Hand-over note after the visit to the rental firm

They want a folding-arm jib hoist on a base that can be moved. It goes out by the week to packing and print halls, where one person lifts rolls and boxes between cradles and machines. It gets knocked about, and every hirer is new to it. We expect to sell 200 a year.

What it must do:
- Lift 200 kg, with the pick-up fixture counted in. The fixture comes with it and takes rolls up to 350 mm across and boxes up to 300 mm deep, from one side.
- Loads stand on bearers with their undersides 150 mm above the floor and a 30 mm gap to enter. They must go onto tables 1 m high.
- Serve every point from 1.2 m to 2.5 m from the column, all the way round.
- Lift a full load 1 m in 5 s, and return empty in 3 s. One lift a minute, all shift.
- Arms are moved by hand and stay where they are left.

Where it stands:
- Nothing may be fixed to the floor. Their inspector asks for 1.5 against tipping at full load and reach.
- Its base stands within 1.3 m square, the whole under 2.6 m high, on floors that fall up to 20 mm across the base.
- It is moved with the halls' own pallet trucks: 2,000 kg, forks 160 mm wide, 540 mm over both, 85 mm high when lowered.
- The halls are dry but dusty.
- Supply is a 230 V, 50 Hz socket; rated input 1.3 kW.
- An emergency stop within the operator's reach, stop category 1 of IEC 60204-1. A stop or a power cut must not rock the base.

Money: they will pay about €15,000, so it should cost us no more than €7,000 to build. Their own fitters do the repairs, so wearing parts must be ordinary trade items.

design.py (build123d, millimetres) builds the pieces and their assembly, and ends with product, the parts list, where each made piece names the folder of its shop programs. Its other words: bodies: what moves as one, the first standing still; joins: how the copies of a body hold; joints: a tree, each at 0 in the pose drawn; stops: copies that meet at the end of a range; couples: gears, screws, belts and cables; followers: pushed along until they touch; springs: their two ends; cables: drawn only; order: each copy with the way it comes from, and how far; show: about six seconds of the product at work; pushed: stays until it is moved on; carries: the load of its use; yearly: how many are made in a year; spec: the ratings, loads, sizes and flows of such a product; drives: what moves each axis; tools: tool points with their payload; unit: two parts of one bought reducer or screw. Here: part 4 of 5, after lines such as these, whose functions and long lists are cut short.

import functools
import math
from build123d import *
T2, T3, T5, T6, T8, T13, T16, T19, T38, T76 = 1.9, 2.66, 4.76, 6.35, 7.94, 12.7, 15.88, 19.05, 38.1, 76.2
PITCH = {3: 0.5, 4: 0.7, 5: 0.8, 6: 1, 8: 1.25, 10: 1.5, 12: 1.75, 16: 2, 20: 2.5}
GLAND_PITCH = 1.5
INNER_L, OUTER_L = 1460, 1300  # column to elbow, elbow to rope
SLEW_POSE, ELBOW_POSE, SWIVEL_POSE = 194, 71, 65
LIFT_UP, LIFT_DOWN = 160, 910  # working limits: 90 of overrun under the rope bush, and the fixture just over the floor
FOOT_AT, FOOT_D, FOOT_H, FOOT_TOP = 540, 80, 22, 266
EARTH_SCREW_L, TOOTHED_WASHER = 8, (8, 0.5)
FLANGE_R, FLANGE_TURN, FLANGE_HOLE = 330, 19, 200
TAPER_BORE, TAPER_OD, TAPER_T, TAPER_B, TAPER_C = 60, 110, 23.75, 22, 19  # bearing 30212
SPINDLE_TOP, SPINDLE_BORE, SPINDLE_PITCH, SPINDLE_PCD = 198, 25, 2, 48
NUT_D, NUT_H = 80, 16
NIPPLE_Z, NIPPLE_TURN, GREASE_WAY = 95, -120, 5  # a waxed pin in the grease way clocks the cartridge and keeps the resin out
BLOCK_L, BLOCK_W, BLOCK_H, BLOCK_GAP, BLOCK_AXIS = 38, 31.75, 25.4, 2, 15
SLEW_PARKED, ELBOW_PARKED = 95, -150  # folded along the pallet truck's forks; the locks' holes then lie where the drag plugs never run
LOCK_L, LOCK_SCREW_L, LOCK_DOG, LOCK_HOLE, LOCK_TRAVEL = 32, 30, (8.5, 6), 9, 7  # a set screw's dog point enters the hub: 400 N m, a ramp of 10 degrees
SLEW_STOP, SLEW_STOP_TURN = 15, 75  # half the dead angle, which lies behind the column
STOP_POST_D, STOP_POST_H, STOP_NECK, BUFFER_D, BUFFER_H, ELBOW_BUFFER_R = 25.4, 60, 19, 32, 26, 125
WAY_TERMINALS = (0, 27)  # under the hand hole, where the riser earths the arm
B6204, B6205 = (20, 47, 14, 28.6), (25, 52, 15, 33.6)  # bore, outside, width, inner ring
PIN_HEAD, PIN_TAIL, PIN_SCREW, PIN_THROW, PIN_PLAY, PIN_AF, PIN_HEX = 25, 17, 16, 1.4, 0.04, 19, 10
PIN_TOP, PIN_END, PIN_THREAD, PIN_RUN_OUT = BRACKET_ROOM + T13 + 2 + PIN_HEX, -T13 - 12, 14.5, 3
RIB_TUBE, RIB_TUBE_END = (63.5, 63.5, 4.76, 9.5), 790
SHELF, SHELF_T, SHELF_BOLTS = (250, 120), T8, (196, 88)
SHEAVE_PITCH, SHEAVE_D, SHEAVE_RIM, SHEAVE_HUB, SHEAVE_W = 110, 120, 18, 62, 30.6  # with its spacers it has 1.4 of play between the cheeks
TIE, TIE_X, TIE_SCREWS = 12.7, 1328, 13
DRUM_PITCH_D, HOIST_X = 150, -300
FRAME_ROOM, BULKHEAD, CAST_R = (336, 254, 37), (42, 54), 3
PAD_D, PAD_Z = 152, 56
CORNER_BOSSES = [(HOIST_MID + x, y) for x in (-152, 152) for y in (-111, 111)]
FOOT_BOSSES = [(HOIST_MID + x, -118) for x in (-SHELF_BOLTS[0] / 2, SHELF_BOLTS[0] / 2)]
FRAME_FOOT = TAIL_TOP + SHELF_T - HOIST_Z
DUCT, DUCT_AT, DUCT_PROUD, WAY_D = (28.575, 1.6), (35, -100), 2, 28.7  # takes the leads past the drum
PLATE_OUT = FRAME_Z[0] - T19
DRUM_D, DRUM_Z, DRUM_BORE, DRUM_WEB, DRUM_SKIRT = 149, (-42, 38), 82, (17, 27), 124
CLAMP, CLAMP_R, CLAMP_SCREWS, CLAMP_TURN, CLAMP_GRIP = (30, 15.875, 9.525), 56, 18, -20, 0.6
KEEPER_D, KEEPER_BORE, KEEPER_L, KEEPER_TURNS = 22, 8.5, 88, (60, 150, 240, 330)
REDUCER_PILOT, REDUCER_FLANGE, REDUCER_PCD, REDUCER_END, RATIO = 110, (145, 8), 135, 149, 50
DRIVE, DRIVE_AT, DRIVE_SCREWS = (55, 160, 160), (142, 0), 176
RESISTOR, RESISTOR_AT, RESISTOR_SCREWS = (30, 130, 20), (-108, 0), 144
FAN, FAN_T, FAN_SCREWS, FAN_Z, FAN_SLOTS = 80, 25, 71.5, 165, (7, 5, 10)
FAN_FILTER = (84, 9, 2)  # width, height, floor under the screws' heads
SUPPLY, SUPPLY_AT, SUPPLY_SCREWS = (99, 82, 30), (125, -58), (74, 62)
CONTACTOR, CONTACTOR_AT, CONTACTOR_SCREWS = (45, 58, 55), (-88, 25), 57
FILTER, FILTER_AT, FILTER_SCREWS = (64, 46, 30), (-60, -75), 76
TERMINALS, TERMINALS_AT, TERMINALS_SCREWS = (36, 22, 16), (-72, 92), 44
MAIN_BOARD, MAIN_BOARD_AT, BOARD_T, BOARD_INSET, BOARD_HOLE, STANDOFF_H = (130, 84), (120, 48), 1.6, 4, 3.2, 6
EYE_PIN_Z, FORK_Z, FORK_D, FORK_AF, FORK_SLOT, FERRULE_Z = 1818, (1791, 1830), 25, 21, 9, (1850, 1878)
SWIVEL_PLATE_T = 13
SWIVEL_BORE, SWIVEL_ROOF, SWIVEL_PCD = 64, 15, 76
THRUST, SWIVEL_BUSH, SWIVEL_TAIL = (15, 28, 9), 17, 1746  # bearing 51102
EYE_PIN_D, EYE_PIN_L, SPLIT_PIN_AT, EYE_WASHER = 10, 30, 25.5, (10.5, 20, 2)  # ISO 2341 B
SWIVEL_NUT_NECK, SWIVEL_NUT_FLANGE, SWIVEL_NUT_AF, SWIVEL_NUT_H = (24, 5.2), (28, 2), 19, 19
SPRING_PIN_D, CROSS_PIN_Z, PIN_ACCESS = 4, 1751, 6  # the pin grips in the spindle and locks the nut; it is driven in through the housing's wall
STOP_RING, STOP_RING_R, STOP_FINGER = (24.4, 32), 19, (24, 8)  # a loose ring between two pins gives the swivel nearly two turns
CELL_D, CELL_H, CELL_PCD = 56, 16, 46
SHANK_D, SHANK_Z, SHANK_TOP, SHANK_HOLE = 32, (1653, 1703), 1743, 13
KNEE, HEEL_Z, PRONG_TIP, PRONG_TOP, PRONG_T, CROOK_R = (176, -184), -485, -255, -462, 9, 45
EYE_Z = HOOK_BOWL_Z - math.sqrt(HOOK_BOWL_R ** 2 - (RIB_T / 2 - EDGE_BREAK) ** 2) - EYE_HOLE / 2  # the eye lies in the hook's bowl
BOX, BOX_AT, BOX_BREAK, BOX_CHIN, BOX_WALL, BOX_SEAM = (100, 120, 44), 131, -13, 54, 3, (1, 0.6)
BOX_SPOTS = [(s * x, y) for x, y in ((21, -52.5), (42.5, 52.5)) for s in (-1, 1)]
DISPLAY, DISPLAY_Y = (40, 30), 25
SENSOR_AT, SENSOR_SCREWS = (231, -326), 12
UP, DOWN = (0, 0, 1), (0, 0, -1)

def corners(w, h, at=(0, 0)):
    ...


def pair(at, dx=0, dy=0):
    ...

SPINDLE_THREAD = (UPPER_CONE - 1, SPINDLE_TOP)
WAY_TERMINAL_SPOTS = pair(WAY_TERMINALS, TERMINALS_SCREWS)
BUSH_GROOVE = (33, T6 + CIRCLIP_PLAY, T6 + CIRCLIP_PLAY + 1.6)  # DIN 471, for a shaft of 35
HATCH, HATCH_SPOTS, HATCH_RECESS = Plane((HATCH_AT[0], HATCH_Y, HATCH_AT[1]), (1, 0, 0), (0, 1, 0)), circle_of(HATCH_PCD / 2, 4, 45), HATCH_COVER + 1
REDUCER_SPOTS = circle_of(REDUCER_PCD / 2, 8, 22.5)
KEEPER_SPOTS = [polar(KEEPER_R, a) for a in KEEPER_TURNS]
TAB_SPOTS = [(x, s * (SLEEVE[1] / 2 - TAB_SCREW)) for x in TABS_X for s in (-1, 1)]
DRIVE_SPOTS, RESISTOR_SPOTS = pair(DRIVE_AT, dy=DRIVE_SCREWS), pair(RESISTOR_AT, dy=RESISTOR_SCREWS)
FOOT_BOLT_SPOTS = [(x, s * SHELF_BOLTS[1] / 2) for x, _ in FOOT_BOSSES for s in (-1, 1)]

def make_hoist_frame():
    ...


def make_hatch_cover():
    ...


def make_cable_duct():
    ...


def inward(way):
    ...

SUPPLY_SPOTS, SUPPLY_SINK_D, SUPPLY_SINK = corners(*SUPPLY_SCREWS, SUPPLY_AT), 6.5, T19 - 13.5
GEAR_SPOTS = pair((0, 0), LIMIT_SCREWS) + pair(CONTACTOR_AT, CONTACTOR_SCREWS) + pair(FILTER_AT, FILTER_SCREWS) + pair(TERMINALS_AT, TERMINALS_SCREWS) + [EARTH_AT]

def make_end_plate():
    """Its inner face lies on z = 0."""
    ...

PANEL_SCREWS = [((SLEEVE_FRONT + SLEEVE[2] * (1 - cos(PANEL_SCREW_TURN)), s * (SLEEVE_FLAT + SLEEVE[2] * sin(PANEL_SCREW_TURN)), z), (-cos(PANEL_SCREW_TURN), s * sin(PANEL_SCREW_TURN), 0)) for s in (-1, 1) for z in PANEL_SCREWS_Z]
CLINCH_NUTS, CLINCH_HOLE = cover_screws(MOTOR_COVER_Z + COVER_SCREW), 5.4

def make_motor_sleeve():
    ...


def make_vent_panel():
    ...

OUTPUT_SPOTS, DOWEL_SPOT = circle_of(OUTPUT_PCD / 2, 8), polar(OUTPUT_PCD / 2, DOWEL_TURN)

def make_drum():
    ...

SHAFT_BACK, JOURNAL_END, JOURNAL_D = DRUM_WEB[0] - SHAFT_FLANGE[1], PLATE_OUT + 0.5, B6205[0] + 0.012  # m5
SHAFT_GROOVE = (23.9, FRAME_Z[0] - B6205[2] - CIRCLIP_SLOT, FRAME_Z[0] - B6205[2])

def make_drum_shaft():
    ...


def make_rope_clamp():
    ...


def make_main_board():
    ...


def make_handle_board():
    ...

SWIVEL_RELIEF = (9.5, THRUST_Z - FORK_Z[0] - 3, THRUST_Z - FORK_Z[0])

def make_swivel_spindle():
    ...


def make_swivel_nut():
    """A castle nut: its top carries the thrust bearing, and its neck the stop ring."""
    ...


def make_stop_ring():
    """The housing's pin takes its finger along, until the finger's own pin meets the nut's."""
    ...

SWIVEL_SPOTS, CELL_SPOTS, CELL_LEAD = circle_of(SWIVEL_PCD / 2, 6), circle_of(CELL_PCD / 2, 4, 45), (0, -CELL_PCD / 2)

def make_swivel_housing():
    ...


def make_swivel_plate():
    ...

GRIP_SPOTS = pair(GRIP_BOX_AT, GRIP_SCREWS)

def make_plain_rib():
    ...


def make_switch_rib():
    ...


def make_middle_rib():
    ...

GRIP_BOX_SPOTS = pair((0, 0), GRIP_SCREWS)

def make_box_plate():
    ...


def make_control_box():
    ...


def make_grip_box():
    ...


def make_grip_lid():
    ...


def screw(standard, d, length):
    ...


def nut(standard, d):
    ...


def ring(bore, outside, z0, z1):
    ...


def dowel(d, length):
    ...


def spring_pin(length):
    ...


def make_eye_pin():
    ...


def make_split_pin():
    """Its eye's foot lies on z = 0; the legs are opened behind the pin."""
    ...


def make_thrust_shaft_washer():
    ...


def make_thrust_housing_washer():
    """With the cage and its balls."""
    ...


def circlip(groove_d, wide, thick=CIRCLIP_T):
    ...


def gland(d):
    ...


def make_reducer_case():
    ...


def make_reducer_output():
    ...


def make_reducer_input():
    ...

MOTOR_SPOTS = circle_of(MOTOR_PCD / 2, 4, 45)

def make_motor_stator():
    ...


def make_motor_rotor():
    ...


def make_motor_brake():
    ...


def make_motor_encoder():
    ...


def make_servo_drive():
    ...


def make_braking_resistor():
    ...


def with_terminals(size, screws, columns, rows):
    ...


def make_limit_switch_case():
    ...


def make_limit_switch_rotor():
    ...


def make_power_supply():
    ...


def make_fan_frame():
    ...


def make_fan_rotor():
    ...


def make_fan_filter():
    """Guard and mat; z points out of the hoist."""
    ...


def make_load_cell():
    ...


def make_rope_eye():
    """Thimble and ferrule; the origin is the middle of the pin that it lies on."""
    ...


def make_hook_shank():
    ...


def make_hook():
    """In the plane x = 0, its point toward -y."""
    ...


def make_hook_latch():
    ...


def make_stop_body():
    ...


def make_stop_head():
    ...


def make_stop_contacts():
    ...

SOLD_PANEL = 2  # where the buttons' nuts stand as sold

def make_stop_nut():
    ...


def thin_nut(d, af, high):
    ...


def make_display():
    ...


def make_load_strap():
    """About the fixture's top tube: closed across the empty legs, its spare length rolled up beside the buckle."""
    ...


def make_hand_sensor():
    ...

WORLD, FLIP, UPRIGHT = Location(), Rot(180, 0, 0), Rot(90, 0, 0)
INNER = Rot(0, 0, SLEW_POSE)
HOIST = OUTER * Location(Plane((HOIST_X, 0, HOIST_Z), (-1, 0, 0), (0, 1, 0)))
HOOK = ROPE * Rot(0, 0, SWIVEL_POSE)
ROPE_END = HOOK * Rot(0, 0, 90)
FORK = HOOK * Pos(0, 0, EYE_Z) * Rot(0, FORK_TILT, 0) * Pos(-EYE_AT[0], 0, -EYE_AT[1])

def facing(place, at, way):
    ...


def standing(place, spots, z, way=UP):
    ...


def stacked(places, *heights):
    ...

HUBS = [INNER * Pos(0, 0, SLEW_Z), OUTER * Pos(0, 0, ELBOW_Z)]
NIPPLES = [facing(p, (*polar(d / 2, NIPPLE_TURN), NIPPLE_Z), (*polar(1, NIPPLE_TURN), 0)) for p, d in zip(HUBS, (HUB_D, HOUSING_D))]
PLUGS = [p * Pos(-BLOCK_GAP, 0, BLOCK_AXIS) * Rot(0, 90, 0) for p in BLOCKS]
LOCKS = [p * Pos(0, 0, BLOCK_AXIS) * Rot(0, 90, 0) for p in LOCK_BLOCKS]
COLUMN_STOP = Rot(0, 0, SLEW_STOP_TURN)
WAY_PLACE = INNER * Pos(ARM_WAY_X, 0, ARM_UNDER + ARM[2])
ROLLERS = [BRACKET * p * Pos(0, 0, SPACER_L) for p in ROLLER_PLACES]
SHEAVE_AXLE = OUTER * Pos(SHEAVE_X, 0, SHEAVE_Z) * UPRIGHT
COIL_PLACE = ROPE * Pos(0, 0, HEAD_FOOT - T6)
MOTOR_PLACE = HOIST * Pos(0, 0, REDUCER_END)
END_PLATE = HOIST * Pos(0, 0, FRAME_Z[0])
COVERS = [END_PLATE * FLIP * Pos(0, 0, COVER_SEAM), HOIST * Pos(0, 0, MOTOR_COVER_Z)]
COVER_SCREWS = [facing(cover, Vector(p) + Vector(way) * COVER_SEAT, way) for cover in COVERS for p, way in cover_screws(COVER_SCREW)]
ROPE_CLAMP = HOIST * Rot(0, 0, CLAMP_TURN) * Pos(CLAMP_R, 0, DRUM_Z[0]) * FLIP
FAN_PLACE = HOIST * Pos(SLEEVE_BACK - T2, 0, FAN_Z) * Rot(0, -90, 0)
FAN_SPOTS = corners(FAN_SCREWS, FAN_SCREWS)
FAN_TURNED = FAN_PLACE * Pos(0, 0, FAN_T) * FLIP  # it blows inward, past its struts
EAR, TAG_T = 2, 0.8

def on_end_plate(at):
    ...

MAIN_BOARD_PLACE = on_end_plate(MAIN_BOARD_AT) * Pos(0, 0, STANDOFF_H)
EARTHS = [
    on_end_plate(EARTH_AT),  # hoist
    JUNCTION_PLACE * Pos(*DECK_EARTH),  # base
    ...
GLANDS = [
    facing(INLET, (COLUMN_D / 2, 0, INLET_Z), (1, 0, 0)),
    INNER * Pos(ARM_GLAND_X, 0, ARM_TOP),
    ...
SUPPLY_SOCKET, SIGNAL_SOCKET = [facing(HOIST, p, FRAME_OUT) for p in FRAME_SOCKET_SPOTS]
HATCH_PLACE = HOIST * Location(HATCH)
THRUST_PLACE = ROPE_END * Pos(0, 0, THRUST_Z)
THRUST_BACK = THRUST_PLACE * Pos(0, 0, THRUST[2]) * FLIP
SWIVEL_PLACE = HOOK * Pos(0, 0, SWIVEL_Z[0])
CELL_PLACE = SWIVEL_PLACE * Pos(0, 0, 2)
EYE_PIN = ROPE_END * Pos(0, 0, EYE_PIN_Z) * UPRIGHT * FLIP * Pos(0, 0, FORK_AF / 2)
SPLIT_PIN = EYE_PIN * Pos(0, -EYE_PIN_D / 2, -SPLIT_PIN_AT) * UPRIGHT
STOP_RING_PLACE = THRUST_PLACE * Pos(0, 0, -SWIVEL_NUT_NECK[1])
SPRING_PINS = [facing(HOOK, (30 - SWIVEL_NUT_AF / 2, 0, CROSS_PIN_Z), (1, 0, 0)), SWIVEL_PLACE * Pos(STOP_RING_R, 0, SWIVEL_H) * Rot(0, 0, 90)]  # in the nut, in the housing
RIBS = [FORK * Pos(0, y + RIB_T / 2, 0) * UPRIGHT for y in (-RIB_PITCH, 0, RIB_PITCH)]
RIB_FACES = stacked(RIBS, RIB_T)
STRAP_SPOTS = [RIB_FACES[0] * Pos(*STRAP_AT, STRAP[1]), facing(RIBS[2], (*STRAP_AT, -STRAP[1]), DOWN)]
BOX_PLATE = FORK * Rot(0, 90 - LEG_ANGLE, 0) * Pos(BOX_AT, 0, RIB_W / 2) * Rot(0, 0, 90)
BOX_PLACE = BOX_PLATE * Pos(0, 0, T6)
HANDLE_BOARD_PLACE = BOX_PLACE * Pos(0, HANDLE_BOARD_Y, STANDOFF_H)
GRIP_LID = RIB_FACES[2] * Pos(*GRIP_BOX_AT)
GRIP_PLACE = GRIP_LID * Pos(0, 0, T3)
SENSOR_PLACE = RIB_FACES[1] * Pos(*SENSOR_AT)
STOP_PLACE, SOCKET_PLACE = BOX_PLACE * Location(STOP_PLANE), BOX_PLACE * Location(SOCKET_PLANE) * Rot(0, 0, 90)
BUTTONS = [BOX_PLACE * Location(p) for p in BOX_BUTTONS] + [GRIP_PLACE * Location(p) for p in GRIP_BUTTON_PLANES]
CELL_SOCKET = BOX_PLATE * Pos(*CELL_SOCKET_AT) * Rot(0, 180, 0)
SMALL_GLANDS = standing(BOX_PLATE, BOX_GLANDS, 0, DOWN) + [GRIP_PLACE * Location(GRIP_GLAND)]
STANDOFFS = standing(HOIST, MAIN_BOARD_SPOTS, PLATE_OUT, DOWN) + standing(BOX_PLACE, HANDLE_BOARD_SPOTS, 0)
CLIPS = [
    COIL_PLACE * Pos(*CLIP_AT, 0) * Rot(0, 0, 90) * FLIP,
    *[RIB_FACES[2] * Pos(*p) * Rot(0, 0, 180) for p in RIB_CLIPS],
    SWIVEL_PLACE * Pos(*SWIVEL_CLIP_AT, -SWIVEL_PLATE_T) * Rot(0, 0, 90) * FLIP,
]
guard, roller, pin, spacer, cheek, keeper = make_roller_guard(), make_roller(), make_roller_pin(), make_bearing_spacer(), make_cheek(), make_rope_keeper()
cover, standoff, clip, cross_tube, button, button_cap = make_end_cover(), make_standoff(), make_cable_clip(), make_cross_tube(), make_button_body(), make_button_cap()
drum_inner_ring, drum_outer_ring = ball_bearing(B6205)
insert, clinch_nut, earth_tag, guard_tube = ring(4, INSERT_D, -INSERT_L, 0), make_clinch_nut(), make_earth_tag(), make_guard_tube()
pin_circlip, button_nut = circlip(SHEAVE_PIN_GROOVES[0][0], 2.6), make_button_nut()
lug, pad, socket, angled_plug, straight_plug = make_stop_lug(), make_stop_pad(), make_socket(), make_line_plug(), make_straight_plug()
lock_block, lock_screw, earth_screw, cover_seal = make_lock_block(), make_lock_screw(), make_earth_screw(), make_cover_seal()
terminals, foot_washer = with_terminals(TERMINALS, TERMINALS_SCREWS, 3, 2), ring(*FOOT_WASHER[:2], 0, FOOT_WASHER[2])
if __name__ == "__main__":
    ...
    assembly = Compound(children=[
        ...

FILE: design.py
        COIL_PLACE * Pos(0, 0, BUSH_GROOVE[1]) * circlip(BUSH_GROOVE[0], 3.9, 1.5),  # Bush circlip
        *[p * screw("ISO4762", 6, 20) for p in standing(COIL_PLACE, pair((TIE_X - OUTER_L, 0), dy=2 * TIE_SCREWS), 0, DOWN)],  # Coil plate screw
        *[p * clip for p in CLIPS],  # Cable clip
        *[p * screw("ISO7380", 4, 8) for p in stacked(CLIPS, 1.6)],  # Clip screw

        HOIST * make_hoist_frame(),  # Hoist frame
        *[facing(HOIST, (x, FRAME_FOOT - SHELF_T, z), (0, -1, 0)) * screw("ISO4017", 12, 25) for x, z in FOOT_BOLT_SPOTS],  # Hoist bolt
        HATCH_PLACE * make_hatch_cover(),  # Hatch cover
        *[p * screw("ISO7380", 4, 10) for p in standing(HATCH_PLACE, HATCH_SPOTS, T3)],  # Hatch screw
        HOIST * Pos(*DUCT_AT) * make_cable_duct(),  # Cable duct
        SUPPLY_SOCKET * socket,  # Supply socket
        SUPPLY_SOCKET * straight_plug,  # Supply plug
        SIGNAL_SOCKET * straight_plug,  # Signal plug
        HOIST * make_reducer_case(),  # Reducer case
        HOIST * make_reducer_input(),  # Reducer input
        HOIST * make_reducer_output(),  # Reducer output
        *[p * screw("ISO4762", 5, 20) for p in standing(HOIST, REDUCER_SPOTS, PAD_Z + REDUCER_FLANGE[1])],  # Reducer screw
        MOTOR_PLACE * make_motor_stator(),  # Motor stator
        MOTOR_PLACE * make_motor_rotor(),  # Motor rotor
        MOTOR_PLACE * make_motor_brake(),  # Motor brake
        MOTOR_PLACE * make_motor_encoder(),  # Motor encoder
        *[p * screw("ISO4762", 6, 20) for p in standing(MOTOR_PLACE, MOTOR_SPOTS, 8)],  # Motor screw
        HOIST * make_drum(),  # Drum
        HOIST * make_drum_shaft(),  # Drum shaft
        HOIST * Pos(*DOWEL_SPOT, DRUM_WEB[0] + 0.5) * dowel(6, 16),  # Drum dowel
        *[p * screw("ISO4762", 6, 30) for p in standing(HOIST, OUTPUT_SPOTS, SHAFT_BACK, DOWN)],  # Drum screw
        ROPE_CLAMP * make_rope_clamp(),  # Rope clamp
        *[p * screw("ISO4762", 6, 20) for p in standing(ROPE_CLAMP, pair((0, 0), CLAMP_SCREWS), CLAMP[2])],  # Rope clamp screw
        *[p * keeper for p in standing(HOIST, KEEPER_SPOTS, BULKHEAD[0], DOWN)],  # Rope keeper
        *[p * screw("ISO4762", 8, 100) for p in standing(HOIST, KEEPER_SPOTS, BULKHEAD[0] - KEEPER_L, DOWN)],  # Keeper screw
        END_PLATE * make_end_plate(),  # End plate
        *[p * dowel(6, 16) for p in standing(END_PLATE, FOOT_BOSSES, -8)],  # Plate dowel
        *[p * screw("ISO4762", 8, 35) for p in standing(HOIST, CORNER_BOSSES, PLATE_OUT, DOWN)],  # End plate screw
        END_PLATE * FLIP * drum_inner_ring,  # Drum bearing inner ring
        END_PLATE * FLIP * drum_outer_ring,  # Drum bearing outer ring
        END_PLATE * FLIP * Pos(0, 0, B6205[2]) * circlip(SHAFT_GROOVE[0], 3),  # Shaft circlip
        on_end_plate((0, 0)) * make_limit_switch_case(),  # Limit switch
        on_end_plate((0, 0)) * make_limit_switch_rotor(),  # Limit switch shaft
        on_end_plate(CONTACTOR_AT) * with_terminals(CONTACTOR, CONTACTOR_SCREWS, 4, 2),  # Contactor

        on_end_plate(FILTER_AT) * with_terminals(FILTER, FILTER_SCREWS, 3, 2),  # Mains filter
        *[p * terminals for p in (on_end_plate(TERMINALS_AT), WAY_PLACE * Pos(*WAY_TERMINALS))],  # Terminal block
        *[p * screw("ISO4762", 4, 12) for p in standing(HOIST, GEAR_SPOTS[:-1], PLATE_OUT - EAR, DOWN) + standing(WAY_PLACE, WAY_TERMINAL_SPOTS, EAR)],  # Switchgear screw
        *[p * earth_tag for p in EARTHS],  # Earth tag
        *[p * earth_screw for p in stacked(EARTHS, TAG_T)],  # Earth screw
        on_end_plate(SUPPLY_AT) * make_power_supply(),  # Power supply
        *[p * screw("ISO4762", 3, 16) for p in standing(END_PLATE, SUPPLY_SPOTS, -SUPPLY_SINK)],  # Supply screw
        MAIN_BOARD_PLACE * make_main_board(),  # Main board
        *[p * standoff for p in STANDOFFS],  # Standoff
        *[p * screw("ISO4762", 3, 6) for p in stacked(STANDOFFS, STANDOFF_H + BOARD_T)],  # Board screw
        HOIST * Pos(*DRIVE_AT, BULKHEAD[1]) * make_servo_drive(),  # Servo drive
        HOIST * Pos(*RESISTOR_AT, BULKHEAD[1]) * make_braking_resistor(),  # Braking resistor
        *[p * screw("ISO4762", 5, 12) for p in standing(HOIST, DRIVE_SPOTS + RESISTOR_SPOTS, BULKHEAD[1] + 3)],  # Drive screw
        HOIST * make_motor_sleeve(),  # Motor sleeve
        *[p * screw("ISO4762", 5, 12) for p in standing(HOIST, TAB_SPOTS, BULKHEAD[1] + T2)],  # Sleeve screw
        HOIST * make_vent_panel(),  # Vent panel
        *[facing(HOIST, p, way) * Pos(0, 0, T2) * screw("ISO7380", 4, 10) for p, way in PANEL_SCREWS],  # Panel screw
        *[facing(HOIST, p, inward(way)) * Pos(0, 0, T2 + 0.25) * nut("ISO10511", 4) for p, way in PANEL_SCREWS],  # Panel nut
        *[facing(HOIST, p, inward(way)) * Pos(0, 0, T2) * clinch_nut for p, way in CLINCH_NUTS],  # Clinch nut
        FAN_TURNED * make_fan_frame(),  # Fan frame
        FAN_TURNED * make_fan_rotor(),  # Fan rotor
        FAN_PLACE * Pos(0, 0, -T2) * FLIP * Rot(0, 0, 90) * make_fan_filter(),  # Fan filter
        *[p * screw("ISO7380", 4, 35) for p in standing(FAN_PLACE, FAN_SPOTS, -T2 - FAN_FILTER[2], DOWN)],  # Fan screw
        *[p * nut("ISO10511", 4) for p in standing(FAN_PLACE, FAN_SPOTS, FAN_T)],  # Fan nut
        *[p * cover_seal for p in COVERS],  # Cover seal
        *[p * cover for p in COVERS],  # End cover
        *[p * screw("ISO7380", 4, 12) for p in COVER_SCREWS],  # Cover screw

        ROPE_END * Pos(0, 0, EYE_PIN_Z) * make_rope_eye(),  # Rope eye
        ROPE_END * Pos(0, 0, FORK_Z[0]) * make_swivel_spindle(),  # Swivel spindle
        EYE_PIN * make_eye_pin(),  # Eye pin
        EYE_PIN * FLIP * Pos(0, 0, FORK_AF) * ring(*EYE_WASHER[:2], 0, EYE_WASHER[2]),  # Eye washer
        SPLIT_PIN * make_split_pin(),  # Split pin
        THRUST_BACK * make_thrust_shaft_washer(),  # Thrust shaft washer
        THRUST_BACK * make_thrust_housing_washer(),  # Thrust housing washer
        THRUST_PLACE * make_swivel_nut(),  # Swivel nut
        STOP_RING_PLACE * make_stop_ring(),  # Stop ring
        STOP_RING_PLACE * Pos(0, STOP_RING_R, T5) * spring_pin(18),  # Ring pin
        *[p * spring_pin(30) for p in SPRING_PINS],  # Spring pin
        THRUST_PLACE * Pos(0, 0, THRUST[2]) * ring(THRUST[0], SWIVEL_BUSH, 0, SWIVEL_ROOF),  # Swivel bush
        SWIVEL_PLACE * make_swivel_housing(),  # Swivel housing
        SWIVEL_PLACE * make_swivel_plate(),  # Swivel plate
        *[p * screw("ISO4762", 5, 25) for p in standing(SWIVEL_PLACE, SWIVEL_SPOTS, -SWIVEL_PLATE_T, DOWN)],  # Swivel screw
        CELL_PLACE * make_load_cell(),  # Load cell
        *[p * screw("ISO4762", 4, 25) for p in standing(SWIVEL_PLACE, CELL_SPOTS, -SWIVEL_PLATE_T, DOWN)],  # Cell screw
        HOOK * make_hook_shank(),  # Hook shank
        HOOK * make_hook(),  # Hook
        HOOK * make_hook_latch(),  # Hook latch
        CELL_PLACE * Pos(0, 0, CELL_H) * nut("ISO4035", 12),  # Shank nut

        RIBS[0] * make_plain_rib(),  # Plain rib
        RIBS[1] * make_middle_rib(),  # Middle rib
        RIBS[2] * make_switch_rib(),  # Switch rib
        *[place * Pos(*p) * Rot(0, 0, -90) * cross_tube for place in RIB_FACES[1:] for p in ((0, 0), KNEE)],  # Cross tube
        BOX_PLATE * make_box_plate(),  # Box plate
        BOX_PLACE * make_control_box(),  # Control box
        *[p * screw("ISO7380", 4, 12) for p in standing(BOX_PLATE, BOX_SPOTS, 0, DOWN)],  # Box screw
        *[p * insert for p in standing(BOX_PLACE, BOX_SPOTS, 0, DOWN) + standing(GRIP_PLACE, GRIP_BOX_SPOTS, 0, DOWN)],  # Insert
        HANDLE_BOARD_PLACE * make_handle_board(),  # Handle board
        BOX_PLACE * Pos(0, DISPLAY_Y, BOX[2]) * make_display(),  # Display
        STOP_PLACE * make_stop_body(),  # Stop button body
        STOP_PLACE * make_stop_head(),  # Stop button head
        STOP_PLACE * Pos(0, 0, SOLD_PANEL - BOX_WALL) * make_stop_nut(),  # Stop button nut
        STOP_PLACE * make_stop_contacts(),  # Stop button contacts
        *[p * button for p in BUTTONS],  # Button body
        *[p * button_cap for p in BUTTONS],  # Button cap
        *[p * button_nut for p in stacked(BUTTONS, SOLD_PANEL - BOX_WALL)],  # Button nut
        *[p * socket for p in (SOCKET_PLACE, SIGNAL_SOCKET)],  # Line socket
        SOCKET_PLACE * FLIP * Pos(0, 0, BOX_WALL) * thin_nut(16, 19, 2.8),  # Socket nut
        SOCKET_PLACE * angled_plug,  # Line plug
        CELL_SOCKET * socket,  # Cell socket
        CELL_SOCKET * angled_plug,  # Cell plug
        *[p * gland(12) for p in SMALL_GLANDS],  # Small gland
        SMALL_GLANDS[2] * FLIP * Pos(0, 0, BOX_WALL) * thin_nut(12, 15, 2.8),  # Gland nut
        GRIP_LID * make_grip_lid(),  # Grip lid
        GRIP_PLACE * make_grip_box(),  # Grip box
        *[p * screw("ISO7380", 4, 25) for p in standing(RIBS[2], GRIP_SPOTS, 0, DOWN)],  # Grip screw
        SENSOR_PLACE * make_hand_sensor(),  # Hand sensor
        *[p * screw("ISO4762", 3, 16) for p in standing(SENSOR_PLACE, pair((0, 0), SENSOR_SCREWS), 10)],  # Sensor screw
        FORK * make_load_strap(),  # Load strap
        *[p * screw("ISO4762", 5, 12) for p in STRAP_SPOTS],  # Strap screw
    ])


# ---------------------------------------------------------------- product

def nth(name, *numbers):
    return [f"{name}-{k}" for k in numbers]


def first(name, count):
    return nth(name, *range(1, count + 1))


def the(*names):
    return [f"{name}-1" for name in names]


def spot(place, x=0, y=0, z=0):
    return [round(v, 3) for v in (place * Pos(x, y, z)).position]


def toward(place, way):
    return [round(v, 6) for v in ((place * Pos(way)).position - place.position).normalized()]


def put(copies, place=WORLD, way=UP, travel=40):
    return {"put": [copies] if isinstance(copies, str) else copies, "from": toward(place, way), "travel": travel}


def group(name, base, *steps):
    return {"group": name, "steps": [{"put": [base] if isinstance(base, str) else base}, *steps]}


def joined(kind, base, *others):
    return [[other, base, kind] for other in others]


def thread(male, d, start, end, pitch=None, at=(0, 0)):
    return {"male": male, "d": d, "pitch": pitch or PITCH[d], "from": [*at, start], "to": [*at, end]}


def made(material, finish, *names):
    return {name: {"folder": name.lower().replace(" ", "_"), "material": material, "finish": finish} for name in names}


def standard(size, *names, **more):
    return {name: {"bought": size, **more} for name in names}


def unit(name, material, finish, grams, *threads, **more):
    return {"bought": name, "material": material, "finish": finish, "grams": grams, **({"threads": list(threads)} if threads else {}), **more}


YELLOW, BLUE, BLACK, RED, GREY = "#dc9a08 paint", "#141e5a", "#151517 paint", "#8a1820 paint", "#a9adb0 paint"
S235, S355, C45, STAINLESS, ALUMINIUM = "mild steel S235", "structural steel S355", "steel C45", "stainless steel 304", "aluminium 6061-T6"
TAPER = "taper roller bearing 30212, 60 x 110 x 23.75"
THRUST_BEARING = "axial ball bearing 51102, greased"
REDUCER = "planetary reducer 110, flange output, 50:1, 260 N m, 460 N m peak, sealed, grease filled"
SERVO = "AC servo motor 80, 230 V 1.2 kW, 4 N m, with 24 V 12 W power-off brake 5 N m and absolute multi-turn encoder"
LIMIT_SWITCH = "geared rotary limit switch 1:10, hollow shaft 12, two cams with positively opening NC contacts, 24 V 2 A"
FAN_UNIT = "axial fan 80 x 80 x 25, 24 V, 64 m3/h"
HOOK_UNIT = "forged eye hook with safety latch on an M12 shank, grade 80, 0.5 t"
STOP_BUTTON = "emergency stop button 16 mm, 30 mm head, twist release, 2 NC"
BUTTON = "sealed push button for a 12 mm hole, momentary, 24 V 2 A"
SOCKET_THREADS, PLUG_THREAD = [thread(True, 16, 0, -11, GLAND_PITCH), thread(True, 12, 5, 14, 1)], thread(False, 12, 6, 14, 1)

PIECES = {
    **made(S235, YELLOW, "Ballast slab", "Ballast block", "Deck plate", "Skirt", "Fork pocket", "Corner skid", "Foot flange", "Column", "Upper column", "Gusset", "Inner beam", "Beam end", "Drop post", "Brace", "Post foot",
           "Lower saddle", "Upper saddle", "Bracket web", "Bracket rib", "Roller guard", "Outer beam", "Under beam", "Under beam end", "Tail tube", "Tail end", "Tail gusset", "Hoist shelf",
           "Cheek", "Head hood", "Head tie"),
    **made("steel DC01", YELLOW, "Hand hole cover"),
    **made(S355, YELLOW, "Column cap", "Spindle boss", "Elbow boss", "Slew hub", "Elbow housing", "Stop post", "Stop lug"),
    **made(S355, "steel", "Slew cartridge", "Elbow cartridge"),
    **made("rubber NBR", "black rubber", "Stop pad"),
    **made(S355, "blackened steel", "Roller band"),
    **made(S235, "zinc steel", "Drag block", "Lock block", "Bearing spacer", "Coil plate", "Rope clamp", "Rope keeper", "Stop ring"),
    **made("alloy steel 42CrMo4", "ground steel", "Pivot spindle"),
    **made("alloy steel 42CrMo4", "zinc steel", "Roller pin", "Sheave pin", "Swivel spindle", "Swivel nut"),
    **made(C45, "blackened steel", "Roller", "Sheave", "Drum", "Drum shaft"),
    **made("phenolic laminate", "#6b4423 plastic", "Drag plug"),
    **made("spring steel", "spring steel", "Drag spring"),
    **made(ALUMINIUM, "black anodised", "Slew cap", "Swivel housing"),
    **made(ALUMINIUM, "aluminium", "Elbow cap", "End plate", "Cable duct"),
    **made("brass C360", "brass", "Swivel plate"),
    **made("aluminium A356", BLACK, "Hoist frame"),
    **made("steel DC01", BLUE + " paint", "Motor sleeve"),
    **made("steel DC01", BLACK, "Vent panel", "Hatch cover"),
    **made("ABS V0", BLUE + " plastic", "End cover"),
    **made("acetal (POM)", "#b02020 plastic", "Rope bush"),
    **made("wear steel 450 HB", GREY, "Plain rib", "Middle rib", "Switch rib"),
    **made(S355, GREY, "Cross tube", "Box plate"),
    **made(STAINLESS, "stainless steel", "Grip lid", "Guard tube"),
    **made("PA12", "#77746c plastic", "Control box", "Grip box"),
    **made("FR4", "green", "Main board", "Handle board"),

    **standard("ISO4762 M20x90", "Flange bolt", finish="blackened steel"),
    **standard("ISO4762 M16x50", "Jack screw", finish="blackened steel"),
    **standard("ISO4032 M16", "Jack nut", finish="blackened steel"),
    **standard("ISO4032 M16", "Foot nut", "Deck nut"),
    **standard("ISO4762 M8x100", "Keeper screw"),
    **standard("ISO4762 M10x90", "Draw screw"),
    **standard("ISO4762 M8x35", "End plate screw"),
    **standard("ISO4762 M6x30", "Drum screw"),
    **standard("ISO4762 M6x20", "Coil plate screw", "Motor screw", "Rope clamp screw"),
    **standard("ISO4762 M5x75", "Rope guard bolt"),
    **standard("ISO4762 M5x25", "Swivel screw"),
    **standard("ISO4762 M5x20", "Reducer screw"),
    **standard("ISO4762 M5x12", "Drive screw", "Sleeve screw", "Strap screw"),
    **standard("ISO4762 M4x25", "Cell screw"),
    **standard("ISO4762 M4x12", "Switchgear screw", "Junction screw", "Level screw"),
    **standard("ISO4762 M3x16", "Supply screw", "Sensor screw"),
    **standard("ISO4762 M3x6", "Board screw"),
    **standard("ISO4762 M5x35", "Block screw"),
    **standard("ISO7380 M4x35", "Fan screw"),
    **standard("ISO7380 M4x25", "Grip screw"),
    **standard("ISO7380 M4x12", "Box screw", "Cap screw"),
    **standard("ISO7380 M4x12", "Cover screw", finish="zinc steel"),
    **standard("ISO7380 M4x10", "Panel screw", finish="zinc steel"),
    **standard("ISO7380 M4x10", "Hand hole screw", "Hatch screw"),
    **standard("ISO7380 M4x8", "Clip screw"),
    **standard("ISO4017 M12x25", "Drag screw", "Hoist bolt"),
    **standard("ISO4017 M10x25", "Bracket bolt"),
    **standard("ISO4035 M16", "Roller nut"),
    **standard("ISO4035 M12", "Drag nut", "Shank nut"),
    **standard("ISO10511 M4", "Fan nut", "Panel nut"),
    **standard("ISO10511 M5", "Rope guard nut"),
    **standard("ISO7089 M16", "Deck washer"),
    **standard("ISO7089 M10", "Eye washer"),
    **standard("CLINCH M4", "Clinch nut"),
    **standard("ISO2338 8x20", "Bracket dowel"),
    **standard("ISO2338 6x16", "Drum dowel", "Plate dowel"),
    **standard("INSERT M4x8", "Insert"),
    **standard("BEARING 6204", "Ball bearing inner ring", "Ball bearing outer ring"),
    **standard("BEARING 6205", "Drum bearing inner ring", "Drum bearing outer ring"),
    **standard("GLAND M16", "Gland", finish="light grey plastic"),
    **standard("GLAND M12", "Small gland", finish="grey plastic"),

    "Levelling foot": unit("steel levelling foot M16 x 240, base 80, 2000 kg", "steel", "zinc steel", 820, thread(True, 16, FOOT_H + 9, FOOT_TOP)),
    "Taper bearing outer ring": unit(TAPER, "bearing steel 100Cr6", "ground steel", 290),
    "Taper bearing inner ring": unit(TAPER, "bearing steel 100Cr6", "ground steel", 590),
    "Pivot seal": unit("rotary shaft seal 105 x 130 x 12, type A, nbr", "rubber", "black rubber", 115),
    "Bearing nut": unit("self-locking slotted bearing nut M60 x 2, 80 x 16, nylon insert", "steel", "zinc steel", 215, thread(False, TAPER_BORE, 0, NUT_H, SPINDLE_PITCH)),
    "Grease nipple": unit("cone-head lubricator M6 x 1, straight", "steel", "zinc steel", 3, thread(True, 6, -5.5, 0)),
    "Grommet": unit("push-in rubber grommet with a tapered lip, hole 16, bore 9, panel 2", "rubber", "black rubber", 1.7),
    "Bond grommet": unit("push-in rubber grommet with a tapered lip, hole 6.4, bore 3, panel 2", "rubber", "black rubber", 0.3),
    "Lock screw": unit("hexagon socket set screw with a long dog point, M12 x 30, 45H, with a nylon locking patch", "steel", "blackened steel", 21, thread(True, 12, LOCK_DOG[1], LOCK_SCREW_L)),
    "Cover seal": unit("self-adhesive closed-cell EPDM foam tape 10 x 3", "foam", "black rubber", 5),
    "Way bush": unit("nylon snap bush for a 25 mm hole, bore 19, panel 6.4", "pa6", "black plastic", 2),
    "Buffer": unit("polyurethane sleeve 32 x 19 bore, 26 long, 90 Shore A", "polyurethane", "#b9b49a plastic", 16),
    "Pin circlip": unit("shaft circlip DIN 471 20 x 1.2, groove 19 x 1.3", "spring steel", "blackened spring steel", 1.3),
    "Bush circlip": unit("shaft circlip DIN 471 35 x 1.5, groove 33 x 1.6", "spring steel", "blackened spring steel", 4),
    "Shaft circlip": unit("shaft circlip DIN 471 25 x 1.2, groove 23.9 x 1.3", "spring steel", "blackened spring steel", 1.8),
    "Cable clip": unit("nylon cable saddle for 7 mm, one screw M4", "pa6", "black plastic", 0.8),
    "Standoff": unit("brass board pillar M3, 6 high, 6 mm stud", "brass", "brass", 1.4, thread(True, 3, 0, -6), thread(False, 3, STANDOFF_H, 1)),
    "Mains plug": unit("earthed mains plug 250 V 16 A, moulded on its lead", "pvc", "grey plastic", 45),
    "Cross level": unit("screw-on cross level with two vials, 0.5 mm/m a division", "aluminium", "aluminium", 80),
    "Junction box": unit("die-cast junction box 80 x 75 x 55, IP66, with 3 terminals 250 V 24 A, two glands and an outer earth terminal", "aluminium", "grey paint", 340),
    "Reducer case": unit(REDUCER, "steel", "blackened steel", 3300, *[thread(False, 6, REDUCER_END, REDUCER_END - 15, at=p) for p in MOTOR_SPOTS]),
    "Reducer input": unit(REDUCER, "steel", "steel", 330),
    "Reducer output": unit(REDUCER, "steel", "ground steel", 3100, *[thread(False, 6, DRUM_WEB[1], DRUM_WEB[1] + 13, at=p) for p in OUTPUT_SPOTS]),
    "Motor stator": unit(SERVO, "aluminium, steel and copper", BLACK, 2300),
    "Motor rotor": unit(SERVO, "steel", "steel", 1100),
    "Motor brake": unit(SERVO, "steel", BLACK, 800),
    "Motor encoder": unit(SERVO, "pa6", "red plastic", 120),
    "Servo drive": unit("AC servo drive 230 V 1.5 kW, 7.6 A, 23 A peak, RS485, torque limit, quick stop and travel limit inputs, brake output and safe torque off", "aluminium and plastic", "dark grey plastic", 1500),
    "Braking resistor": unit("aluminium-clad braking resistor 50 ohm 200 W with thermal switch", "aluminium", "aluminium", 190),
    "Limit switch": unit(LIMIT_SWITCH, "pa6", "yellow plastic", 210),
    "Limit switch shaft": unit(LIMIT_SWITCH, "stainless steel", "stainless steel", 30),
    "Contactor": unit("mini contactor 230 V 16 A, coil 24 V DC 3 W, with auxiliary contact", "pa6", "light grey plastic", 220),
    "Mains filter": unit("mains filter 250 V 10 A with a T10A fuse, shrouded screw terminals", "steel", "zinc steel", 200),
    "Terminal block": unit("shrouded screw terminal block, 3 poles, 4 mm2, 250 V 24 A", "pa6", "white plastic", 25),
    "Earth tag": unit("ring terminal M4, 2.5 mm2, bare", "copper", "tin", 1.5),
    "Earth screw": unit("hexagon socket earthing screw M4 x 8 with a captive toothed washer, zinc-plated", "steel", "zinc steel", 1.9, thread(True, 4, 0, TOOTHED_WASHER[1] - EARTH_SCREW_L)),
    "Power supply": unit("enclosed power supply 24 V 50 W, 2.2 A, 99 x 82 x 30", "aluminium", "aluminium", 230, *[thread(False, 3, 0, 3, at=p) for p in corners(*SUPPLY_SCREWS)]),
    "Fan frame": unit(FAN_UNIT, "pbt, glass-filled", "black plastic", 43.5),
    "Fan rotor": unit(FAN_UNIT, "pbt, glass-filled", "dark grey plastic", 30),
    "Fan filter": unit("filter guard for an 80 mm fan, with a snap-on cover and a washable mat", "pa6", "black plastic", 20),
    "Rope eye": unit("thimble and swaged ferrule for 5 mm wire rope, EN 13411", "steel", "zinc steel", 45),
    "Eye pin": unit("clevis pin ISO 2341 B 10 x 30, 3.2 mm cross hole, grade 8.8, zinc-plated", "steel", "zinc steel", 25.9),
    "Split pin": unit("split pin ISO 1234 3.2 x 20, opened, zinc-plated", "steel", "zinc steel", 1.4),
    "Spring pin": unit("slotted spring pin ISO 8752 4 x 30, heavy duty", "spring steel", "blackened spring steel", 1.8),
    "Ring pin": unit("slotted spring pin ISO 8752 4 x 18, heavy duty", "spring steel", "blackened spring steel", 1),
    "Thrust shaft washer": unit(THRUST_BEARING, "bearing steel 100Cr6", "ground steel", 9.1),
    "Thrust housing washer": unit(THRUST_BEARING, "bearing steel 100Cr6", "ground steel", 14.9),
    "Swivel bush": unit("wrapped composite bush 15 x 17 x 15", "mild steel strip with sintered bronze and PTFE lining", "tin-plated steel", 5.7),
    "Load cell": unit("pancake load cell 500 kg, 56 x 16, M12, 2 mV/V, 5 V", "stainless steel", "stainless steel", 220, thread(False, 12, 1, CELL_H), *[thread(False, 4, 0, 12, at=p) for p in CELL_SPOTS]),
    "Hook shank": unit(HOOK_UNIT, "forged alloy steel", RED, 450, thread(True, 12, SHANK_Z[1], SHANK_TOP)),
    "Hook": unit(HOOK_UNIT, "forged alloy steel", RED, 210),
    "Hook latch": unit(HOOK_UNIT, "spring steel", "zinc steel", 2, flexible=True),  # swings on a rivet against a torsion spring
    "Display": unit("OLED display module 1.5 inch, 5 V, I2C, in a sealed bezel", "glass and plastic", "black plastic", 18),
    "Stop button body": unit(STOP_BUTTON, "pa6", "black plastic", 5, thread(True, 16, -9.5, -0.5, 1)),
    "Stop button head": unit(STOP_BUTTON, "pa6", "red plastic", 6),
    "Stop button nut": unit(STOP_BUTTON, "pa6", "grey plastic", 1.5, thread(False, 16, -SOLD_PANEL - 4, -SOLD_PANEL, 1)),
    "Stop button contacts": unit(STOP_BUTTON, "pa6", "grey plastic", 5),
    "Button body": unit(BUTTON, STAINLESS, "black plastic", 5, thread(True, 12, 0, -12, 0.75)),
    "Button cap": unit(BUTTON, STAINLESS, "black plastic", 0.8),
    "Button nut": unit(BUTTON, "nickel brass", "nickel", 1.1, thread(False, 12, -SOLD_PANEL, -SOLD_PANEL - 3, 0.75)),
    "Line socket": unit("M12 panel socket, 8 poles, 30 V 2 A, keyed, M16 mounting thread", "nickel brass", "nickel", 20, *SOCKET_THREADS),
    "Cell socket": unit("M12 panel socket, 4 poles, 30 V 4 A, keyed, M16 mounting thread", "nickel brass", "nickel", 20, *SOCKET_THREADS),
    "Supply socket": unit("M12 power inlet, S-coded, 2 poles and earth, 630 V 16 A, M16 mounting thread", "nickel brass", "nickel", 20, *SOCKET_THREADS),
    "Socket nut": unit("brass back nut M16 x 1.5, DIN 46320", "nickel brass", "nickel", 2.6, thread(False, 16, 0, 2.8, GLAND_PITCH)),
    "Gland nut": unit("brass back nut M12 x 1.5, DIN 46320", "nickel brass", "nickel", 1.8, thread(False, 12, 0, 2.8, GLAND_PITCH)),
    "Line plug": unit("M12 angled cable plug, 8 poles, 30 V 2 A, keyed", "tpu", "black plastic", 18, PLUG_THREAD),
    "Cell plug": unit("M12 angled cable plug, 4 poles, 30 V 4 A, keyed, field-wired", "pa6", "black plastic", 18, PLUG_THREAD),
    "Signal plug": unit("M12 straight cable plug, 8 poles, 30 V 2 A, keyed, field-wired", "pa6", "black plastic", 22, PLUG_THREAD),
    "Supply plug": unit("M12 straight power connector, S-coded, 2 poles and earth, 630 V 16 A, touch-proof, field-wired", "pa6", "black plastic", 24, PLUG_THREAD),
    "Hand sensor": unit("diffuse photoelectric sensor 24 V, 100 mm, NPN", "pbt", "black plastic", 10),
    "Load strap": unit("polyester lashing strap 25 mm x 2 m, 1.2 kN, with a cam buckle and a screw-on steel tab at each end", "polyester", "red plastic", 300),
}
PIECES["Drag block"]["threads"] = [{"male": False, "d": 12, "pitch": PITCH[12], "from": [BLOCK_L, 0, BLOCK_AXIS], "to": [BLOCK_L - 19, 0, BLOCK_AXIS]}]
PIECES["Lock block"]["threads"] = [{"male": False, "d": 12, "pitch": PITCH[12], "from": [LOCK_L, 0, BLOCK_AXIS], "to": [0, 0, BLOCK_AXIS]}]
PIECES["Roller pin"]["threads"] = [thread(True, PIN_SCREW, PIN_END, PIN_END + PIN_THREAD)]
PIECES["Pivot spindle"]["threads"] = [thread(True, TAPER_BORE, *SPINDLE_THREAD, SPINDLE_PITCH)]
PIECES["Swivel spindle"]["threads"] = [thread(True, 12, SWIVEL_TAIL - FORK_Z[0], SWIVEL_RELIEF[1])]
PIECES["Swivel nut"]["threads"] = [thread(False, 12, 0, -SWIVEL_NUT_H)]

SLEW_PIVOT, ELBOW_PIVOT = 1, 2


def block_screws(k):
    """Of the drag blocks, then of the lock blocks."""
    return nth("Block screw", *range(4 * k - 3, 4 * k + 1))


def pivot_fixed(k):
    return [*nth("Pivot spindle", k), *nth("Taper bearing inner ring", 2 * k - 1, 2 * k), *nth("Bearing nut", k), *block_screws(k), *nth("Lock block", k), *block_screws(k + 2),
            *[f"Drag {part}-{k}" for part in ("block", "plug", "spring", "screw", "nut")]]


def cap_screws(k):
    return nth("Cap screw", 3 * k - 2, 3 * k - 1, 3 * k)


def pivot_turning(k):
    return [*nth("Taper bearing outer ring", 2 * k - 1, 2 * k), *nth("Pivot seal", k), *nth("Grease nipple", k), *nth("Grommet", k), *cap_screws(k)]


def ball_rings(k):
    return [f"Ball bearing outer ring-{k}", f"Ball bearing inner ring-{k}"]


BODIES = {
    "base": the("Ballast slab", "Deck plate", "Column", "Spindle boss") + pivot_fixed(SLEW_PIVOT),
    "inner arm": [
        *the("Slew hub", "Slew cartridge", "Slew cap", "Inner beam", "Beam end", "Drop post", "Brace", "Post foot", "Stop post", "Buffer", "Elbow boss", "Lower saddle", "Upper saddle", "Bracket web", "Bracket rib"),
        *the("Way bush", "Hand hole cover"), *first("Hand hole screw", 4), "Stop lug-2", "Terminal block-2", *nth("Switchgear screw", 9, 10), *nth("Earth tag", 3, 6), *nth("Earth screw", 3, 6),
        *pivot_turning(SLEW_PIVOT), *pivot_fixed(ELBOW_PIVOT), *first("Bracket dowel", 2), *nth("Gland", 2, 3, 4), *first("Draw screw", 6), *first("Roller guard", 2),
        *first("Bracket bolt", 4), *first("Roller pin", 2), *first("Roller nut", 2), *first("Ball bearing inner ring", 4), *first("Bearing spacer", 4),
    ],
    "slew lock": ["Lock screw-1"],
    "elbow lock": ["Lock screw-2"],
    "roller 1": ["Roller-1", *nth("Ball bearing outer ring", 1, 2)],
    "roller 2": ["Roller-2", *nth("Ball bearing outer ring", 3, 4)],
    "outer arm": [
        *the("Elbow housing", "Elbow cartridge", "Elbow cap", "Outer beam", "Under beam", "Under beam end", "Tail tube", "Tail end", "Tail gusset", "Hoist shelf", "Head hood", "Head tie", "Sheave pin", "Coil plate", "Rope bush", "Bush circlip",
             "Cable clip", "Clip screw", "Hoist frame", "Reducer case", "Motor stator", "Motor brake", "Motor encoder", "End plate", "Drum bearing outer ring", "Limit switch", "Contactor", "Mains filter",
             "Terminal block", "Earth tag", "Earth screw", "Power supply", "Main board", "Servo drive", "Braking resistor", "Motor sleeve", "Vent panel", "Fan frame", "Fan rotor", "Fan filter"),
        *the("Bond grommet", "Hatch cover", "Cable duct", "Supply socket", "Supply plug", "Signal plug"), "Line socket-2", *first("Hatch screw", 4),
        *pivot_turning(ELBOW_PIVOT), "Earth tag-4", "Earth screw-4", "Gland-5", *nth("Ball bearing inner ring", 5, 6), *nth("Bearing spacer", 5, 6),
        *[copy for name in ("Cheek", "Pin circlip", "Guard tube", "Rope guard bolt", "Rope guard nut", "Coil plate screw", "Plate dowel", "End cover", "Cover seal") for copy in first(name, 2)],
        *[copy for name in ("Hoist bolt", "Motor screw", "Rope keeper", "Keeper screw", "End plate screw", "Supply screw", "Standoff", "Board screw", "Drive screw", "Sleeve screw", "Fan screw", "Fan nut") for copy in first(name, 4)],
        *first("Panel screw", 6), *first("Panel nut", 6), *first("Clinch nut", 6), *first("Reducer screw", 8), *first("Switchgear screw", 8), *first("Cover screw", 12),
    ],
    "motor rotor": the("Motor rotor", "Reducer input"),
    "drum": [*the("Drum", "Drum shaft", "Drum dowel", "Reducer output", "Rope clamp", "Drum bearing inner ring", "Shaft circlip", "Limit switch shaft"), *first("Drum screw", 8), *first("Rope clamp screw", 2)],
    "sheave": ["Sheave-1", *nth("Ball bearing outer ring", 5, 6)],
    "rope end": the("Rope eye", "Swivel spindle", "Eye pin", "Eye washer", "Split pin", "Thrust shaft washer", "Swivel nut", "Spring pin"),
    "stop ring": the("Stop ring", "Ring pin"),
    "hook": [
        *the("Swivel housing", "Swivel plate", "Swivel bush", "Thrust housing washer", "Load cell", "Hook shank", "Hook", "Hook latch", "Shank nut"),
        *first("Swivel screw", 6), *first("Cell screw", 4), "Spring pin-2", "Cable clip-4", "Clip screw-4",
    ],
    "fixture": [
        *the("Plain rib", "Middle rib", "Switch rib", "Box plate", "Control box", "Handle board", "Display", "Stop button body", "Stop button head", "Stop button nut", "Stop button contacts",
             "Line socket", "Socket nut", "Line plug", "Cell socket", "Cell plug", "Gland nut", "Grip lid", "Grip box", "Hand sensor", "Load strap"),
        *first("Strap screw", 2),
        *first("Cross tube", 4), *first("Box screw", 4), *first("Insert", 6), *first("Small gland", 3), *first("Grip screw", 2), *first("Sensor screw", 2),
        *first("Button body", 5), *first("Button cap", 5), *first("Button nut", 5), *nth("Standoff", 5, 6, 7, 8), *nth("Board screw", 5, 6, 7, 8), *nth("Cable clip", 2, 3), *nth("Clip screw", 2, 3),
    ],
}

JOINS = [  # welds are MIG fillets, bevel welds at both bosses and the column's cap, full-penetration butts at the roller band, and TIG on the fixture
    *joined("weld", "Deck plate-1", "Ballast slab-1", *first("Skirt", 4)),
    *joined("weld", "Ballast slab-1", *first("Fork pocket", 2), *first("Corner skid", 4), *first("Ballast block", 2)),
    *joined("weld", "Column-1", *the("Foot flange", "Roller band"), *first("Gusset", 6)),
    *joined("weld", "Upper column-1", *the("Roller band", "Column cap", "Stop lug")),
    *joined("weld", "Foot flange-1", *first("Gusset", 6)),
    *joined("weld", "Column cap-1", "Spindle boss-1"),
    *joined("weld", "Inner beam-1", *the("Slew hub", "Beam end", "Drop post", "Brace", "Stop post", "Elbow boss")),
    *joined("weld", "Drop post-1", *the("Brace", "Post foot"), "Stop lug-2"),
    *[join for plate in the("Lower saddle", "Upper saddle") for join in joined("weld", plate, *the("Bracket web", "Bracket rib"), *first("Roller guard", 2))],
    ["Bracket rib-1", "Bracket web-1", "weld"],
    *joined("weld", "Elbow housing-1", *the("Outer beam", "Under beam", "Tail tube", "Tail gusset")),
    *joined("weld", "Under beam-1", *the("Outer beam", "Under beam end")),
    *joined("weld", "Tail tube-1", *the("Tail end", "Tail gusset", "Hoist shelf")),
    *[join for plate in first("Cheek", 2) for join in joined("weld", plate, *the("Outer beam", "Head hood", "Head tie"))],
    *joined("weld", "Middle rib-1", *first("Cross tube", 4), "Box plate-1"),
    *joined("weld", "Plain rib-1", *nth("Cross tube", 1, 2)),
    *joined("weld", "Switch rib-1", *nth("Cross tube", 3, 4)),
    ["Pivot spindle-1", "Spindle boss-1", "press"],
    *[join for k in (1, 2) for join in joined("press", f"Pivot spindle-{k}", *nth("Taper bearing inner ring", 2 * k - 1, 2 * k))],
    *joined("press", "Slew cartridge-1", *nth("Taper bearing outer ring", 1, 2), "Pivot seal-1"),
    *joined("press", "Elbow cartridge-1", *nth("Taper bearing outer ring", 3, 4), "Pivot seal-2"),
    *[join for k, wheel in enumerate(("Roller-1", "Roller-2", "Sheave-1")) for join in joined("press", wheel, *nth("Ball bearing outer ring", 2 * k + 1, 2 * k + 2))],
    *joined("press", "Upper saddle-1", *first("Bracket dowel", 2)),
    *joined("press", "Motor sleeve-1", *first("Clinch nut", 6)),  # the sheet flows into their undercuts
    *joined("press", "Hoist frame-1", *first("Plate dowel", 2)),
    *joined("press", "Reducer output-1", "Drum dowel-1"),
    *joined("press", "Drum shaft-1", "Drum bearing inner ring-1"),
    *joined("press", "Swivel housing-1", "Swivel bush-1", "Thrust housing washer-1", "Spring pin-2"),
    *joined("press", "Swivel spindle-1", "Spring pin-1"),
    *joined("press", "Stop ring-1", "Ring pin-1"),
    *joined("press", "Coil plate-1", "Rope bush-1"),
    *joined("press", "Control box-1", *first("Insert", 4)),  # knurled and pressed in hot
    *joined("press", "Grip box-1", *nth("Insert", 5, 6)),
    *joined("snap", "Sheave pin-1", *first("Pin circlip", 2)),
    ["Shaft circlip-1", "Drum shaft-1", "snap"],
    ["Bush circlip-1", "Rope bush-1", "snap"],
    ["Grommet-1", "Slew cap-1", "snap"],
    ["Grommet-2", "Elbow cap-1", "snap"],
    ["Bond grommet-1", "Elbow cap-1", "snap"],
    ["Way bush-1", "Inner beam-1", "snap"],
    ["Mains plug-1", "Deck plate-1", "rests"],
    *joined("glue", "Stop lug-1", *first("Stop pad", 2)),
    ["Slew cartridge-1", "Slew hub-1", "glue"],
    ["Elbow cartridge-1", "Elbow housing-1", "glue"],
    ["Cover seal-1", "End plate-1", "glue"],
    ["Cover seal-2", "Motor sleeve-1", "glue"],
    ["Cable duct-1", "Hoist frame-1", "glue"],
    ["Buffer-1", "Stop post-1", "glue"],
    ["Display-1", "Control box-1", "glue"],
    ["Rope eye-1", "Eye pin-1", "linked"],
    ["Split pin-1", "Eye pin-1", "linked"],
]

AHEAD, BEHIND, LEFT, RIGHT = (1, 0, 0), (-1, 0, 0), (0, 1, 0), (0, -1, 0)
ELBOW_STOP = 180 - math.degrees(math.asin((RIB_TUBE[0] + BUFFER_D) / 2 / ELBOW_BUFFER_R))
SLEW_RANGE = [SLEW_STOP_TURN - SLEW_POSE + turn for turn in (SLEW_STOP, 360 - SLEW_STOP)]
ELBOW_RANGE = [round(s * ELBOW_STOP - ELBOW_POSE, 2) for s in (-1, 1)]
RING_TURN, FINGER_TURN = [180 - math.degrees(math.asin((wide + SPRING_PIN_D) / 2 / STOP_RING_R)) for wide in (SPRING_PIN_D, STOP_FINGER[1])]
RING_RANGE, SWIVEL_RANGE = [[round(s * turn, 2) for s in (-1, 1)] for turn in (RING_TURN, RING_TURN + FINGER_TURN)]
ROPE_PER_DEGREE = math.pi * DRUM_PITCH_D / 360


def hinge(name, on, moves, place, **more):
    return {"name": name, "type": "hinge", "on": on, "moves": moves, "at": spot(place), "axis": toward(place, UP), **more}


def lock(pivot, on, place, parked):
    return {**hinge(f"{pivot} lock", on, f"{pivot} lock", place * Pos(0, 0, LOCK_L / 2)), "type": "screw", "pitch": PITCH[12], "range": [-360 * LOCK_TRAVEL / PITCH[12], 0], "after": {pivot: parked}}

JOINTS = [
    hinge("slew", "base", "inner arm", HUBS[0] * Pos(0, 0, NIPPLE_Z), range=SLEW_RANGE, holds_by=["Drag plug-1", "Slew hub-1"]),
    hinge("elbow", "inner arm", "outer arm", HUBS[1] * Pos(0, 0, NIPPLE_Z), range=ELBOW_RANGE, holds_by=["Drag plug-2", "Elbow housing-1"]),
    hinge("drum", "outer arm", "drum", HOIST, range=[round(-LIFT_UP / ROPE_PER_DEGREE), round(LIFT_DOWN / ROPE_PER_DEGREE)]),  # the encoder's working limits with this fixture; the drum holds 3.5 m
    {"name": "lift", "type": "cord", "on": "outer arm", "moves": "rope end", "at": spot(SHEAVE_AXLE, SHEAVE_PITCH / 2), "axis": DOWN, "range": [-LIFT_UP, LIFT_DOWN]},  # where the rope leaves the sheave
    hinge("swivel", "rope end", "hook", THRUST_PLACE, range=SWIVEL_RANGE),  # under one turn each way, half of what the coiled line takes; beyond the stop the rope's twist turns it back
    hinge("stop ring", "rope end", "stop ring", STOP_RING_PLACE, range=RING_RANGE),
    hinge("tilt", "hook", "fixture", HOOK * Pos(0, 0, EYE_Z) * UPRIGHT, slack=True),  # the eye in the hook: prongs 31 degrees up when empty, level under a load
    hinge("motor", "outer arm", "motor rotor", MOTOR_PLACE),
    hinge("sheave", "outer arm", "sheave", SHEAVE_AXLE * FLIP),
    hinge("roller 1", "inner arm", "roller 1", ROLLERS[0]),
    hinge("roller 2", "inner arm", "roller 2", ROLLERS[1]),
    lock("slew", "base", LOCKS[0], SLEW_PARKED - SLEW_POSE),
    lock("elbow", "inner arm", LOCKS[1], ELBOW_PARKED - ELBOW_POSE),
]


def drag_steps(k):
    plug = PLUGS[k - 1]
    return [
        put(f"Drag block-{k}", plug, travel=30), put(block_screws(k)), put(f"Drag plug-{k}", plug, travel=45), put(f"Drag spring-{k}", plug),
        group(f"drag screw {k}", f"Drag screw-{k}", put(f"Drag nut-{k}", plug, DOWN, 20)), put(f"@drag screw {k}", plug, travel=20),
        put(f"Lock block-{k}", LOCKS[k - 1], travel=30), put(block_screws(k + 2)), put(f"Lock screw-{k}", LOCKS[k - 1], travel=35),
    ]


def spindle_steps(k):
    """The lower cone goes on warm."""
    return [put(f"Pivot spindle-{k}", travel=95), put(f"Taper bearing inner ring-{2 * k - 1}", travel=185)]


def hub_steps(k, cartridge_copy):
    """While the resin sets, a jig holds the cartridge true to its arm: at the slew, parallel to the elbow's spindle and in place over the post's dowel holes."""
    return [
        group(f"cartridge {k}", cartridge_copy, put(f"Taper bearing outer ring-{2 * k - 1}", way=DOWN, travel=50), put(f"Taper bearing outer ring-{2 * k}", travel=70)),
        put(f"@cartridge {k}", way=DOWN, travel=220), put(f"Pivot seal-{k}", way=DOWN, travel=30), put(f"Grease nipple-{k}", NIPPLES[k - 1], travel=10),
    ]


def earth_steps(k, travel=40):
    return [put(f"Earth {part}-{k}", EARTHS[k - 1], travel=travel) for part in ("tag", "screw")]


def closing_steps(k, cap):
    return [put(f"Taper bearing inner ring-{2 * k}", travel=70), put(f"Bearing nut-{k}", travel=45), put(cap), put(cap_screws(k), travel=50), put(f"Grommet-{k}", travel=10), *drag_steps(k)]


def roller_steps(k):
    return [
        group(f"roller {k}", f"Roller-{k}", put(ball_rings(2 * k - 1), way=DOWN, travel=20), put(f"Bearing spacer-{2 * k}", travel=30), put(ball_rings(2 * k), travel=20)),
        put(f"Bearing spacer-{2 * k - 1}", INNER, BEHIND, 110), put(f"@roller {k}", INNER, BEHIND, 130), put(f"Roller pin-{k}", travel=105), put(f"Roller nut-{k}", way=DOWN, travel=15),  # with thread locker
    ]


def put_inside(copy, stem, length, floor):
    """A nut goes in by a box's open side, and onto its stem."""
    return {"put": [copy], "path": [[round(v * n, 3) for v in toward(place, DOWN)] for place, n in ((stem, length), (floor, 45))]}


def button_steps(k, floor):
    return [put([f"Button body-{k}", f"Button cap-{k}"], BUTTONS[k - 1], travel=25), put_inside(f"Button nut-{k}", BUTTONS[k - 1], 19.5, floor)]


# Each weldment is welded in a jig, drilled and painted before its bearings, seals, rubber and glands go in; rope and cables are drawn in before the covers close
ORDER = [
    {"put": ["Ballast slab-1"]}, put("Deck plate-1"),
    *[put(f"Skirt-{k + 1}", Rot(0, 0, 90 * k), RIGHT) for k in range(4)],
    put(first("Fork pocket", 2) + first("Corner skid", 4) + first("Ballast block", 2), way=DOWN),
    *[step for k in range(1, 5) for step in (group(f"foot {k}", f"Levelling foot-{k}", put(f"Foot nut-{k}", travel=200)), put(f"@foot {k}", way=DOWN, travel=260))],
    put(first("Deck washer", 4), travel=90), put(first("Deck nut", 4), travel=90),
    group("column", "Foot flange-1", put("Column-1"), *[put(f"Gusset-{k + 1}", Rot(0, 0, FLANGE_TURN + 60 * k), (1, 0, 1)) for k in range(6)],
          put("Roller band-1"), put("Upper column-1"),
          group("column head", "Column cap-1", put("Spindle boss-1", travel=100)), put("@column head", travel=100),  # bored by itself, then welded in on a mandrel that a jig centres to the band
          put("Stop lug-1", COLUMN_STOP, AHEAD), *spindle_steps(SLEW_PIVOT),
          put("Stop pad-1", COLUMN_STOP, LEFT), put("Stop pad-2", COLUMN_STOP, RIGHT), put("Gland-1", GLANDS[0], travel=15)),
    put("@column"), put(first("Flange bolt", 6), travel=100),
    *[step for k in range(1, 7) for step in (group(f"jack screw {k}", f"Jack screw-{k}", put(f"Jack nut-{k}", way=DOWN)), put(f"@jack screw {k}", travel=25))],

    group("inner arm", "Inner beam-1", put("Slew hub-1", INNER, BEHIND, 60), put("Beam end-1", INNER, AHEAD), put("Elbow boss-1", travel=170), put("Drop post-1", way=DOWN), put("Brace-1", INNER, (1, 0, -1)),
          put("Post foot-1", way=DOWN), put("Stop post-1", travel=200), put("Stop lug-2", INNER, BEHIND), *earth_steps(3, 110), *spindle_steps(ELBOW_PIVOT),
          put("Gland-4", way=DOWN, travel=15), put(first("Draw screw", 6), way=DOWN, travel=105),
          {"put": ["Terminal block-2"], "path": [[0, 0, 20], spot(INNER, 0, -WAY_TERMINALS[1]), [0, 0, 130]]}, put(nth("Switchgear screw", 9, 10), travel=150), *earth_steps(6, 150),
          put("Gland-2", travel=15), put("Gland-3", GLANDS[2], travel=15), put("Way bush-1", travel=150), put("Hand hole cover-1"), put(first("Hand hole screw", 4), travel=15), put("Buffer-1"), *hub_steps(SLEW_PIVOT, "Slew cartridge-1")),
    put("@inner arm", travel=750), *closing_steps(SLEW_PIVOT, "Slew cap-1"),
    group("roller bracket", "Lower saddle-1", put(["Bracket web-1", *first("Roller guard", 2)]), put("Bracket rib-1", travel=70), put("Upper saddle-1"), put(first("Bracket dowel", 2), travel=15), *roller_steps(1), *roller_steps(2)),
    {"put": ["@roller bracket"], "path": [[0, 0, -15], spot(INNER, 220)]}, *[{"put": nth("Bracket bolt", k, k + 2), "path": [[0, 0, 30], spot(INNER, 0, y)]} for k, y in ((1, -120), (2, 120))],
    put("Cross level-1"), put(first("Level screw", 2), travel=60),  # shimmed to the slew's axis
